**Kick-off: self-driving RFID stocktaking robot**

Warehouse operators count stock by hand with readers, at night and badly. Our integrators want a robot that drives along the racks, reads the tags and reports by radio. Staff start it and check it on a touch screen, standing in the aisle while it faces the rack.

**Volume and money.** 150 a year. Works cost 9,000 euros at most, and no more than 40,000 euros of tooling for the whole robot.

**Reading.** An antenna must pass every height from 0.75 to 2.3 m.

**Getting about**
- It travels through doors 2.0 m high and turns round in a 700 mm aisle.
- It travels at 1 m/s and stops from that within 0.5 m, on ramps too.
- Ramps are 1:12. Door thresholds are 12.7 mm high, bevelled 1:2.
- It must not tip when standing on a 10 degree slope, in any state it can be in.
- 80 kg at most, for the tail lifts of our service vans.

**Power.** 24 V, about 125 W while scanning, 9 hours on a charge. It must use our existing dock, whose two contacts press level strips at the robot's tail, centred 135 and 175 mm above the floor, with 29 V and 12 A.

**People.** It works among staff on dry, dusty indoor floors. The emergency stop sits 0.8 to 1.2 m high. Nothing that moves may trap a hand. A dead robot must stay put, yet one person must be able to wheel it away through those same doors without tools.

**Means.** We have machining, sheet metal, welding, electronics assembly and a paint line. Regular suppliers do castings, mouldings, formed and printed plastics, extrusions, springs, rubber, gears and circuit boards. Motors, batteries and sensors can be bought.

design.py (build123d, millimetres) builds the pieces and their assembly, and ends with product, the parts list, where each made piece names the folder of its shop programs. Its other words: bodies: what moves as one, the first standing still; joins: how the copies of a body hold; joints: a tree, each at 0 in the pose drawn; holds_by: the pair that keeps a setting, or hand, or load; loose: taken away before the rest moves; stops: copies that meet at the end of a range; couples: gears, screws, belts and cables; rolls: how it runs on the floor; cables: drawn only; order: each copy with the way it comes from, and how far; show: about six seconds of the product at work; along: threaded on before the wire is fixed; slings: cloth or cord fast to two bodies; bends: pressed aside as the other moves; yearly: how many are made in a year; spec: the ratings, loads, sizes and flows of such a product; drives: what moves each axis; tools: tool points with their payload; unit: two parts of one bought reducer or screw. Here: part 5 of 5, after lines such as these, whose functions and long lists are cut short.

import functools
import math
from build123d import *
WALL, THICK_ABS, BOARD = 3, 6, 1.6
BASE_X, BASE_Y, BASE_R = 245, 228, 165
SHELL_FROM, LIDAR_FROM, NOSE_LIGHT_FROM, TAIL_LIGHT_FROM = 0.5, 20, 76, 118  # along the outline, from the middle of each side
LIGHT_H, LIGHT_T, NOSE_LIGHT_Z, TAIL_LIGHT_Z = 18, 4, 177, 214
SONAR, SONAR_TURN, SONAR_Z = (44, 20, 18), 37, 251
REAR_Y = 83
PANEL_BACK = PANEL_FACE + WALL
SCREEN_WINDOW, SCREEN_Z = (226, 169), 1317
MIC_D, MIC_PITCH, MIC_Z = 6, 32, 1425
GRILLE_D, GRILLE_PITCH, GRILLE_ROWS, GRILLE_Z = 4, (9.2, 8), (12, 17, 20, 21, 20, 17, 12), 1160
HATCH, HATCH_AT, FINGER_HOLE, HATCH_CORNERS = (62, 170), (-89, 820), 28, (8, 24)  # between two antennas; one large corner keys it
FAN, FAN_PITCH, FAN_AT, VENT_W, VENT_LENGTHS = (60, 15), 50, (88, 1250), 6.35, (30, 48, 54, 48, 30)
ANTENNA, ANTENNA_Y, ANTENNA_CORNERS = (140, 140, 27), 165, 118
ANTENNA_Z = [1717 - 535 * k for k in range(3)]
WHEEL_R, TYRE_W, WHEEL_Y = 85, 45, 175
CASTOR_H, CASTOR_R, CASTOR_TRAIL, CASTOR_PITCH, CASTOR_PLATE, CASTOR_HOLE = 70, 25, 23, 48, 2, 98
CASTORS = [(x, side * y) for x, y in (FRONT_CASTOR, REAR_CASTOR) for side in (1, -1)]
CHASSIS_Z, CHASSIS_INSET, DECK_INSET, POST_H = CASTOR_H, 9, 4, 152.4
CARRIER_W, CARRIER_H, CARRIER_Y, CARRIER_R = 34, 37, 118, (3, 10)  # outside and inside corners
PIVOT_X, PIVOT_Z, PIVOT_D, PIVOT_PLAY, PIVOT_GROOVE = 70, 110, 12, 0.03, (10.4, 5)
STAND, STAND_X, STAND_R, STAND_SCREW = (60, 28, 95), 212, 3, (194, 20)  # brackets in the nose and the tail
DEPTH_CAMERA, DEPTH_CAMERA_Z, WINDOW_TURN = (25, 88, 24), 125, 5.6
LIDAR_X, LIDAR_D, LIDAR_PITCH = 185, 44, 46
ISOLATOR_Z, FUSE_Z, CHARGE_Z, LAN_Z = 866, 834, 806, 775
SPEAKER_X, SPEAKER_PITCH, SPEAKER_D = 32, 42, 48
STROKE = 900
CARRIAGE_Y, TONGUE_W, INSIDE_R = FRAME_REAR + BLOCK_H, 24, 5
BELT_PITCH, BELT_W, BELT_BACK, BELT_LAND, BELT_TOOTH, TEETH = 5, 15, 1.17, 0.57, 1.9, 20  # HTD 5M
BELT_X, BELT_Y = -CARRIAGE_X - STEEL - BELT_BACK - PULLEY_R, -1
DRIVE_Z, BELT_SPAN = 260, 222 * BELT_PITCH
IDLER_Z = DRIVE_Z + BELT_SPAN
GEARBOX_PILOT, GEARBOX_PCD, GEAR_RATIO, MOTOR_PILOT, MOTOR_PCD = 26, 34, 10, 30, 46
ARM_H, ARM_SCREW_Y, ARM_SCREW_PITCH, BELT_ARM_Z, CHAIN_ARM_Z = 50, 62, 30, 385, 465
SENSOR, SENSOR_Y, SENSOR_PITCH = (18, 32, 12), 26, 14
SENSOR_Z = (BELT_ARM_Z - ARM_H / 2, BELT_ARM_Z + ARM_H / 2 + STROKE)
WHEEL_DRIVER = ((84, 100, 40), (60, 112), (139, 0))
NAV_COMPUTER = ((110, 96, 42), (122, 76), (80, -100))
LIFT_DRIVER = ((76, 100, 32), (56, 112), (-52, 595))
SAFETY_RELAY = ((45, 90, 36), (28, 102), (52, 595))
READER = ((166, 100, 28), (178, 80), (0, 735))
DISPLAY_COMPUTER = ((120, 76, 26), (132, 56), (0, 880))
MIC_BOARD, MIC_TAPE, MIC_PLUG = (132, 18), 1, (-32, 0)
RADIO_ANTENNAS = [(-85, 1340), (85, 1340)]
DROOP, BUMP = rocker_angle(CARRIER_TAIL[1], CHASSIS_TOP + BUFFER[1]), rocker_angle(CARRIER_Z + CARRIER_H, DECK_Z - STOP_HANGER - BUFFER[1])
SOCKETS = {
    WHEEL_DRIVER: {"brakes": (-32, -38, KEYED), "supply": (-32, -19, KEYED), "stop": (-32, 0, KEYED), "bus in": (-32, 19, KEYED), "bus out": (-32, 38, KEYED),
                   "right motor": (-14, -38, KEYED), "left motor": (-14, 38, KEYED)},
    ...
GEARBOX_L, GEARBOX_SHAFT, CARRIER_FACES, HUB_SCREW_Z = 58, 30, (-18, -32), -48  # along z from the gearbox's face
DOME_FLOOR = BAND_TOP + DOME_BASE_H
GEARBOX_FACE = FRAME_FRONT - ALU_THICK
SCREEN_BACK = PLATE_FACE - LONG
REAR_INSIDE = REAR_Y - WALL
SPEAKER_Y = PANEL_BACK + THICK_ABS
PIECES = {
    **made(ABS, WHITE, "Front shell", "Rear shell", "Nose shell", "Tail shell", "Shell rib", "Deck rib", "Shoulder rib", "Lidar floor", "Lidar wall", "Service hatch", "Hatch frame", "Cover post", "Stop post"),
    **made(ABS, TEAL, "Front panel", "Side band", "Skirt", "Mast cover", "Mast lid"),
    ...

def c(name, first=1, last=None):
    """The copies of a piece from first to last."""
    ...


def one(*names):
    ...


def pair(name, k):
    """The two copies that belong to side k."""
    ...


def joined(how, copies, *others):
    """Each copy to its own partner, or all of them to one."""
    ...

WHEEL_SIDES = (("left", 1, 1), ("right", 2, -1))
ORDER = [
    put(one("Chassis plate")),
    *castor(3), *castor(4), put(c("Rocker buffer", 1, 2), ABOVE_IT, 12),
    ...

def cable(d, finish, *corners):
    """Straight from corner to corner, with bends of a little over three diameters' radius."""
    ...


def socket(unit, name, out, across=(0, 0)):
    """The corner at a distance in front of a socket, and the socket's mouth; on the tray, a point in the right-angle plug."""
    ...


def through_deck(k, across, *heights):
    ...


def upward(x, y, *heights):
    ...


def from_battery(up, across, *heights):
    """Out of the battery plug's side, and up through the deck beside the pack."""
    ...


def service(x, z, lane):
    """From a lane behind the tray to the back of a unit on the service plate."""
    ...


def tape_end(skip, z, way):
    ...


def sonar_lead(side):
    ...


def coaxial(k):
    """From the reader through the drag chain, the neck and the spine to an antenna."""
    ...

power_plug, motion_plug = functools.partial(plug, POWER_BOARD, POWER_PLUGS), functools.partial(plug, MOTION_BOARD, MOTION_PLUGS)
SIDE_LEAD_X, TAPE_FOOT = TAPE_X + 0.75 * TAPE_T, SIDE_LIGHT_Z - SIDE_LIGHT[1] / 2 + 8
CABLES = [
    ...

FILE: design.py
    cable(3, "yellow", *socket(SAFETY_RELAY, "wheels", 14)[::-1], (20, -77, 575), (12, -70, 470), (-14, -56, 400), *through_deck(3, (-8, 0), 380, 219), *socket(WHEEL_DRIVER, "stop", 98)),
    cable(3, "yellow", *socket(SAFETY_RELAY, "computer", 14)[::-1], (84, -76, 575), *upward(71, -72, 520, 440), *socket(NAV_COMPUTER, "stop", 70)),
    # CAN bus
    cable(3, "violet", *from_battery(-7, (-6, -8), 284), (-150, -100, 296), (-84, -78, 372), *upward(-95, -78, 480, 525), *socket(LIFT_DRIVER, "bus out", 13)),
    cable(4, "violet", *socket(NAV_COMPUTER, "lift bus", 60)[::-1], (-25, -76, 460), *socket(LIFT_DRIVER, "bus in", 12)),
    cable(4, "violet", *socket(NAV_COMPUTER, "wheel bus", 14)[::-1], *through_deck(3, (-3, 8), 303, 219), *socket(WHEEL_DRIVER, "bus in", 98)),
    cable(4, "violet", *socket(WHEEL_DRIVER, "bus out", 93)[::-1], *through_deck(0, (6, -6), 213, 262), (101, 50, 280), *motion_plug("bus", 40)),
    # Motion board
    cable(3, "black", (-21, SENSOR_Y - SENSOR[0] / 2, SENSOR_Z[0]), (-21, -26, SENSOR_Z[0]), (40, -26, 345), *motion_plug("home", 75)),
    cable(3, "black", (-21, SENSOR_Y - SENSOR[0] / 2, SENSOR_Z[1]), *upward(-21, 0, SENSOR_Z[1], 385), (-21, -26, 372), (53, -26, 362), *motion_plug("top", 85)),
    cable(3, "black", *sonar_lead(1), (96, 80, 258), (93, 55, 266), *motion_plug("left sonar", 25)),
    cable(3, "black", *sonar_lead(-1), (152, -36, 275), (82, -36, 275), *motion_plug("right sonar", 30)),
    cable(3, "white", tape_end(NOSE_LIGHT_FROM, NOSE_LIGHT_Z, 1), (5, 215, NOSE_LIGHT_Z), (5, 205, 207), (28, 108, 210), *through_deck(0, (2, 6), 213, 275), *motion_plug("nose light", 30)),
    cable(3, "white", tape_end(TAIL_LIGHT_FROM, TAIL_LIGHT_Z, -1), (-90, 209, TAIL_LIGHT_Z), (5, 170, 215), (20, 95, 215), *through_deck(0, (-7, 0), 215, 265), *motion_plug("tail light", 20)),
    cable(3, "white", *upward(SIDE_LEAD_X, 0, TAPE_FOOT, TAPE_FOOT - 19), *upward(144, 28, 1020, 420), (144, 50, 370), (77, 50, 330), *motion_plug("nose side light", 55)),
    cable(3, "white", *upward(-SIDE_LEAD_X, 0, TAPE_FOOT, TAPE_FOOT - 19), *upward(-144, 35, 1020, 450), (-130, 62, 400), (-70, 86, 350), (48, 86, 330), *motion_plug("tail side light", 60)),
    cable(3, "black", *upward(100, REAR_INSIDE - 10, FAN_AT[1] - FAN[0] / 2, 1150), *upward(100, 58, 1100, 1000), *upward(100, 46, 960, 440), (86.5, 44, 400), *motion_plug("fan", 60)),
    # Navigation computer
    cable(4, "black", (LIDAR_X, -26, 250), (LIDAR_X, -50, 250), (LIDAR_X - 5, -55, 305), *socket(NAV_COMPUTER, "lidar", 24)),
    cable(3, "black", (SONAR[2] - 0.3 - BASE_X, 0, SONAR_Z), (-215, 0, SONAR_Z), (-207, -32, SONAR_Z), (-150, -46, 254), (-100, -48, 295), (-20, -72, 326), (60, -92, 326), *socket(NAV_COMPUTER, "rear camera", 36)),
    cable(4, "black", (STAND_X, -37, DEPTH_CAMERA_Z), (188, -37, DEPTH_CAMERA_Z), *upward(130, -22, 150, 219), *through_deck(3, (-2, -8), 219, 314), *socket(NAV_COMPUTER, "depth camera", 24)),
    cable(5, "blue", *service(0, LAN_Z, (-76, 14))[::-1], (-76, 14, 440), (-86, -33, 400), (20, -33, 385), (53, -58, 370), *socket(NAV_COMPUTER, "service", 40)),
    cable(5, "blue", *socket(NAV_COMPUTER, "reader", 110)[::-1], *upward(101, -70, 460, 665), *socket(READER, "network", 12)),
    cable(5, "blue", *socket(NAV_COMPUTER, "display", 60)[::-1], *upward(109, -70, 455, 880), *socket(DISPLAY_COMPUTER, "network", 13)),
    *(cable(2, "black", *socket(NAV_COMPUTER, name, 80)[::-1], *upward(129 + 2 * s, -36, 450, 1085 + 10 * s), (s * 92, -30, 1100 + 15 * s), *upward(s * 92, 55, 1140, z - 50), (x, REAR_INSIDE - 8, z - 25), (x, REAR_INSIDE - 1, z - 6))
      for name, s, (x, z) in zip(("radio 1", "radio 2"), (-1, 1), RADIO_ANTENNAS)),
    # Display computer
    cable(3, "black", *socket(DISPLAY_COMPUTER, "microphones", 15)[::-1], (-34, -68, 935), *upward(-66, -45, 1010, 1395), (MIC_PLUG[0], -45, MIC_Z), (MIC_PLUG[0], PANEL_BACK + MIC_TAPE + BOARD, MIC_Z)),
    cable(4, "black", *socket(DISPLAY_COMPUTER, "dome camera", 15)[::-1], (-17, -68, 935), *upward(-56, -34, 1020, 1452), *upward(0, 0, 1452, DOME_FLOOR)),
    *(cable(1.6, colour, *socket(DISPLAY_COMPUTER, name, 15, (core, 0))[::-1], (SOCKETS[DISPLAY_COMPUTER][name][0] + core, -68, 945), (s * SPEAKER_X + core, -68, 1000),
            *upward(s * SPEAKER_X + core, SPEAKER_Y + 25, 1100, GRILLE_Z - 20))
      for name, s in (("left speaker", -1), ("right speaker", 1)) for colour, core in (("red", -1.5), ("black", 1.5))),
    cable(6, "black", *socket(DISPLAY_COMPUTER, "screen", 13)[::-1], (34, -73, 950), *upward(68, SCREEN_BACK + 4, 1060, SCREEN_Z - 57)),
    *(coaxial(k) for k in range(3)),
]

product = {
    "name": "RFID stocktaking robot",
    "yearly": 150,
    "pieces": PIECES,
    "bodies": {
        "frame": one("Chassis plate"),
        **{f"{name} carrier": [*c("Wheel carrier", k), *c("Axle cap", k), *pair("Axle screw", k), *pair("Pivot bush", k), *pair("Pivot washer", k), *c("Hub motor stator", k), *c("Hub motor brake", k),
                               *c("Castor mount", k), *pair("Castor mount screw", k), *c("Castor plate", k), *c("Castor screw", 4 * k - 3, 4 * k)] for name, k, _ in WHEEL_SIDES},
        **{f"{name} wheel": [*c("Hub motor rotor", k), *c("Tyre", k), *pair("Hub motor bearing", k)] for name, k, _ in WHEEL_SIDES},
        **{f"castor {part} {k}": c(f"Castor {part}", k) for part in ("fork", "wheel") for k in range(1, 5)},
        "mast": [*one("Carriage", "Belt arm", "Belt clamp", "Chain arm", "Mast cover", "Mast tape", "Mast spine", "Mast lid", "Safety edge", "Carriage safety edge", "Chain end link"), *c("Rail block", 1, 2), *c("Block screw", 1, 8), *c("Arm screw", 1, 4),
                 *c("Clamp screw", 1, 4), *c("Chain end screw", 1, 2), *c("Neck screw", 1, 3), *c("Hole plug", 1, 3), *c("Lid screw", 1, 6), *c("Cable bush", 1, 4), *c("Antenna bracket", 1, 3), *c("Antenna bracket screw", 1, 12),
                 *c("RFID antenna", 1, 3), *c("Antenna screw", 1, 12), *c("Radome screw", 1, 12)],
        "lift rotor": one("Lift motor rotor", "Gearbox input", "Hub set screw"),
        "drive pulley": [*one("Gearbox output shaft", "Drive pulley"), *c("Pulley set screw", 1, 2)],
        "idler": [*one("Idler pulley"), *c("Idler bearing outer ring", 1, 2)],
        "hatch": [*one("Service hatch"), *c("Hatch disc", 1, 2)],
    },
    "joins": [
        *joined("press", c("Pivot bush", 1, 4), *(f"Wheel carrier-{k}" for k in (1, 1, 2, 2))),
        *joined("press", c("Idler bearing outer ring", 1, 2), "Idler pulley-1"),
        *joined("press", one("Dome base", "Dome"), "Dome O-ring-1"),  # the squeezed ring grips both; the dome twists off by hand
        *joined("press", c("Clinch nut", 1, 16), "Equipment tray-1"),  # the sheet flows into their undercut
        *joined("press", c("Grip nut", 1, 2), "Upright-2"),  # once set, they grip the upright's wall from both sides
        *joined("press", c("Post insert", 1, 6), *c("Cover post", 3, 8)),  # knurled, and melted in with a hot tip
        # Glue is methacrylate adhesive on bare faces, which are masked on painted pieces; the piece's own tape under strips, foam, discs and the safety edges;
        # and silicone round the flush sensors, behind the diffusers and under the deck
        *joined("glue", c("Hatch magnet", 1, 2), "Hatch frame-1"),
        *joined("glue", c("Hatch disc", 1, 2), "Service hatch-1"),
        *joined("glue", one("Mast cover", "Mast spine"), "Mast tape-1"),
        *joined("snap", c("Grommet", 1, 4), "Deck-1"),
        *joined("snap", c("Cable bush", 1, 4), "Mast spine-1"),
        *joined("snap", c("Hole plug", 1, 3), "Mast lid-1"),
        ["Drag chain-1", "Chain end link-1", "snap"],  # its other end snaps onto the second link in the same way, and both ends swing on their pins
        *joined("glue", [*c("Ultrasonic sensor", 1, 2), *c("Seam trim", 1, 2), *one("Shell rib", "Deck rib", "Lidar floor", "Nose light channel", "Nose diffuser", "Camera window")], "Nose shell-1"),
        *joined("glue", ["Shell rib-2", "Deck rib-2", *one("Tail light channel", "Tail diffuser", "Rear camera")], "Tail shell-1"),
        *joined("glue", c("Shoulder rib", 1, 2), *one("Rear shell", "Front shell")),
        *joined("glue", one("Lidar wall", "Nose LED tape", "Tail LED tape", "Battery pad", "Screen gasket", "Microphone board", "Front panel", "Safety edge", "Carriage safety edge"),
                *one("Deck", "Nose light channel", "Tail light channel", "Battery strap", "Screen glass", "Microphone tape", "Front shell", "Mast cover", "Carriage")),
        *joined("glue", [*c("Side diffuser", 1, 2), *c("Side light channel", 1, 2)], "Side band-1"),
        *joined("glue", c("Side LED tape", 1, 2), *c("Side light channel", 1, 2)),
        *joined("glue", [*c("Cover post", 1, 8), *c("Stop post", 1, 2), *one("Speaker baffle", "Microphone tape")], "Front panel-1"),
        *joined("glue", [*c("Seam tongue", 1, 2), *c("Brush strip", 1, 2), *c("Radio antenna", 1, 2), "Hatch frame-1"], "Rear shell-1"),
    ],
    "joints": [
        # A level floor holds each rocker at 0; it turns only as wheel and castor follow a sill, a ramp or a dip.
        *({"name": f"{name} suspension", "type": "hinge", "on": "frame", "moves": f"{name} carrier", "at": [PIVOT_X, side * CARRIER_Y, PIVOT_Z], "axis": [0, 1, 0], "range": [-DROOP, BUMP], "holds_by": "load"} for name, _, side in WHEEL_SIDES),
        *({"name": f"{name} wheel", "type": "hinge", "on": f"{name} carrier", "moves": f"{name} wheel", "at": [0, side * WHEEL_Y, WHEEL_R], "axis": [0, 1, 0]} for name, _, side in WHEEL_SIDES),
        *({"name": f"castor swivel {k}", "type": "hinge", "on": body, "moves": f"castor fork {k}", "at": [*at, CHASSIS_Z], "axis": [0, 0, 1]}
          for k, (at, body) in enumerate(zip(CASTORS, ("left carrier", "right carrier", "frame", "frame")), 1)),
        *({"name": f"castor wheel {k}", "type": "hinge", "on": f"castor fork {k}", "moves": f"castor wheel {k}", "at": [x - CASTOR_TRAIL, y, CASTOR_R], "axis": [0, 1, 0]} for k, (x, y) in enumerate(CASTORS, 1)),
        {"name": "lift", "type": "slide", "on": "frame", "moves": "mast", "at": [0, CARRIAGE_Y, BELT_ARM_Z], "axis": [0, 0, 1], "range": [0, STROKE]},  # the buffers stand 6.5 beyond each end
        {"name": "drive pulley", "type": "hinge", "on": "frame", "moves": "drive pulley", "at": [BELT_X, BELT_Y, DRIVE_Z], "axis": [0, -1, 0]},
        {"name": "lift rotor", "type": "hinge", "on": "frame", "moves": "lift rotor", "at": [BELT_X, GEARBOX_FACE - GEARBOX_L, DRIVE_Z], "axis": [0, -1, 0]},
        {"name": "idler", "type": "hinge", "on": "frame", "moves": "idler", "at": [BELT_X, BELT_Y, IDLER_Z], "axis": [0, -1, 0]},
        {"name": "hatch", "type": "slide", "on": "frame", "moves": "hatch", "at": [HATCH_AT[0], REAR_Y, HATCH_AT[1]], "axis": [0, 1, 0], "range": [0, 60], "loose": True, "holds_by": one("Hatch disc", "Hatch magnet")},
    ],
    "stops": [{"joint": f"{name} suspension", "at": at, "between": [f"Wheel carrier-{k}", f"Rocker buffer-{k + more}"]} for name, k, _ in WHEEL_SIDES for at, more in ((-DROOP, 0), (BUMP, 2))],
    "couples": [
        {"follows": "drive pulley", "drive": "lift", "ratio": 360 / (TEETH * BELT_PITCH), "between": ["Drive pulley-1", "Belt clamp-1"], "belt": "Lift belt-1"},
        {"follows": "lift rotor", "drive": "drive pulley", "ratio": GEAR_RATIO, "between": ["Gearbox input-1", "Gearbox output shaft-1"], "unit": True},
        {"follows": "idler", "drive": "drive pulley", "between": ["Idler pulley-1", "Drive pulley-1"], "belt": "Lift belt-1"},
    ],
    "bends": [[brush, neck] for brush in c("Brush strip", 1, 2) for neck in ["Carriage-1", *c("Neck screw", 1, 3)]],
    "slings": [["Drag chain-1", "frame", "mast"]],  # a chain of hinged links that rolls in a loop and never goes taut
    "drives": [
        *({"joint": f"{name} wheel", "by": [f"Hub motor stator-{k}", f"Hub motor rotor-{k}"], "rated": 5, "peak": 12, "speed": 675, "brake": True} for name, k, _ in WHEEL_SIDES),  # 1 m/s
        {"joint": "lift", "by": ["Lift motor-1", "Lift motor rotor-1"], "rated": 180, "peak": 500, "speed": 150, "brake": True},  # 0.32 N m x 10 x 0.9 at a radius of 15.9
    ],
    "tools": [{"on": "RFID antenna-1", "at": [0, ANTENNA_Y + ANTENNA[2], ANTENNA_Z[0]], "payload_kg": 0}],  # it carries nothing but its own antennas
    "rolls": {"along": [1, 0, 0], "wheels": [*([f"{name} wheel", f"Tyre-{k}"] for name, k, _ in WHEEL_SIDES), *([f"castor wheel {k}", f"Castor wheel-{k}"] for k in range(1, 5))]},
    "cables": CABLES,
    "order": ORDER,
    "show": [{"light": True, "seconds": 0.5}, {"move": {"roll": 250}, "seconds": 1}, {"move": {"lift": STROKE}, "seconds": 1.5}, {"move": {"roll": 600}, "seconds": 2}, {"move": {"lift": 0}, "seconds": 1.5},
             {"move": {"roll": 0}, "seconds": 1.5}],
    "spec": {"grams": 62000, "size": [494, 464, 1787], "volts": 24, "watts": 125, "run_hours": 9},
}
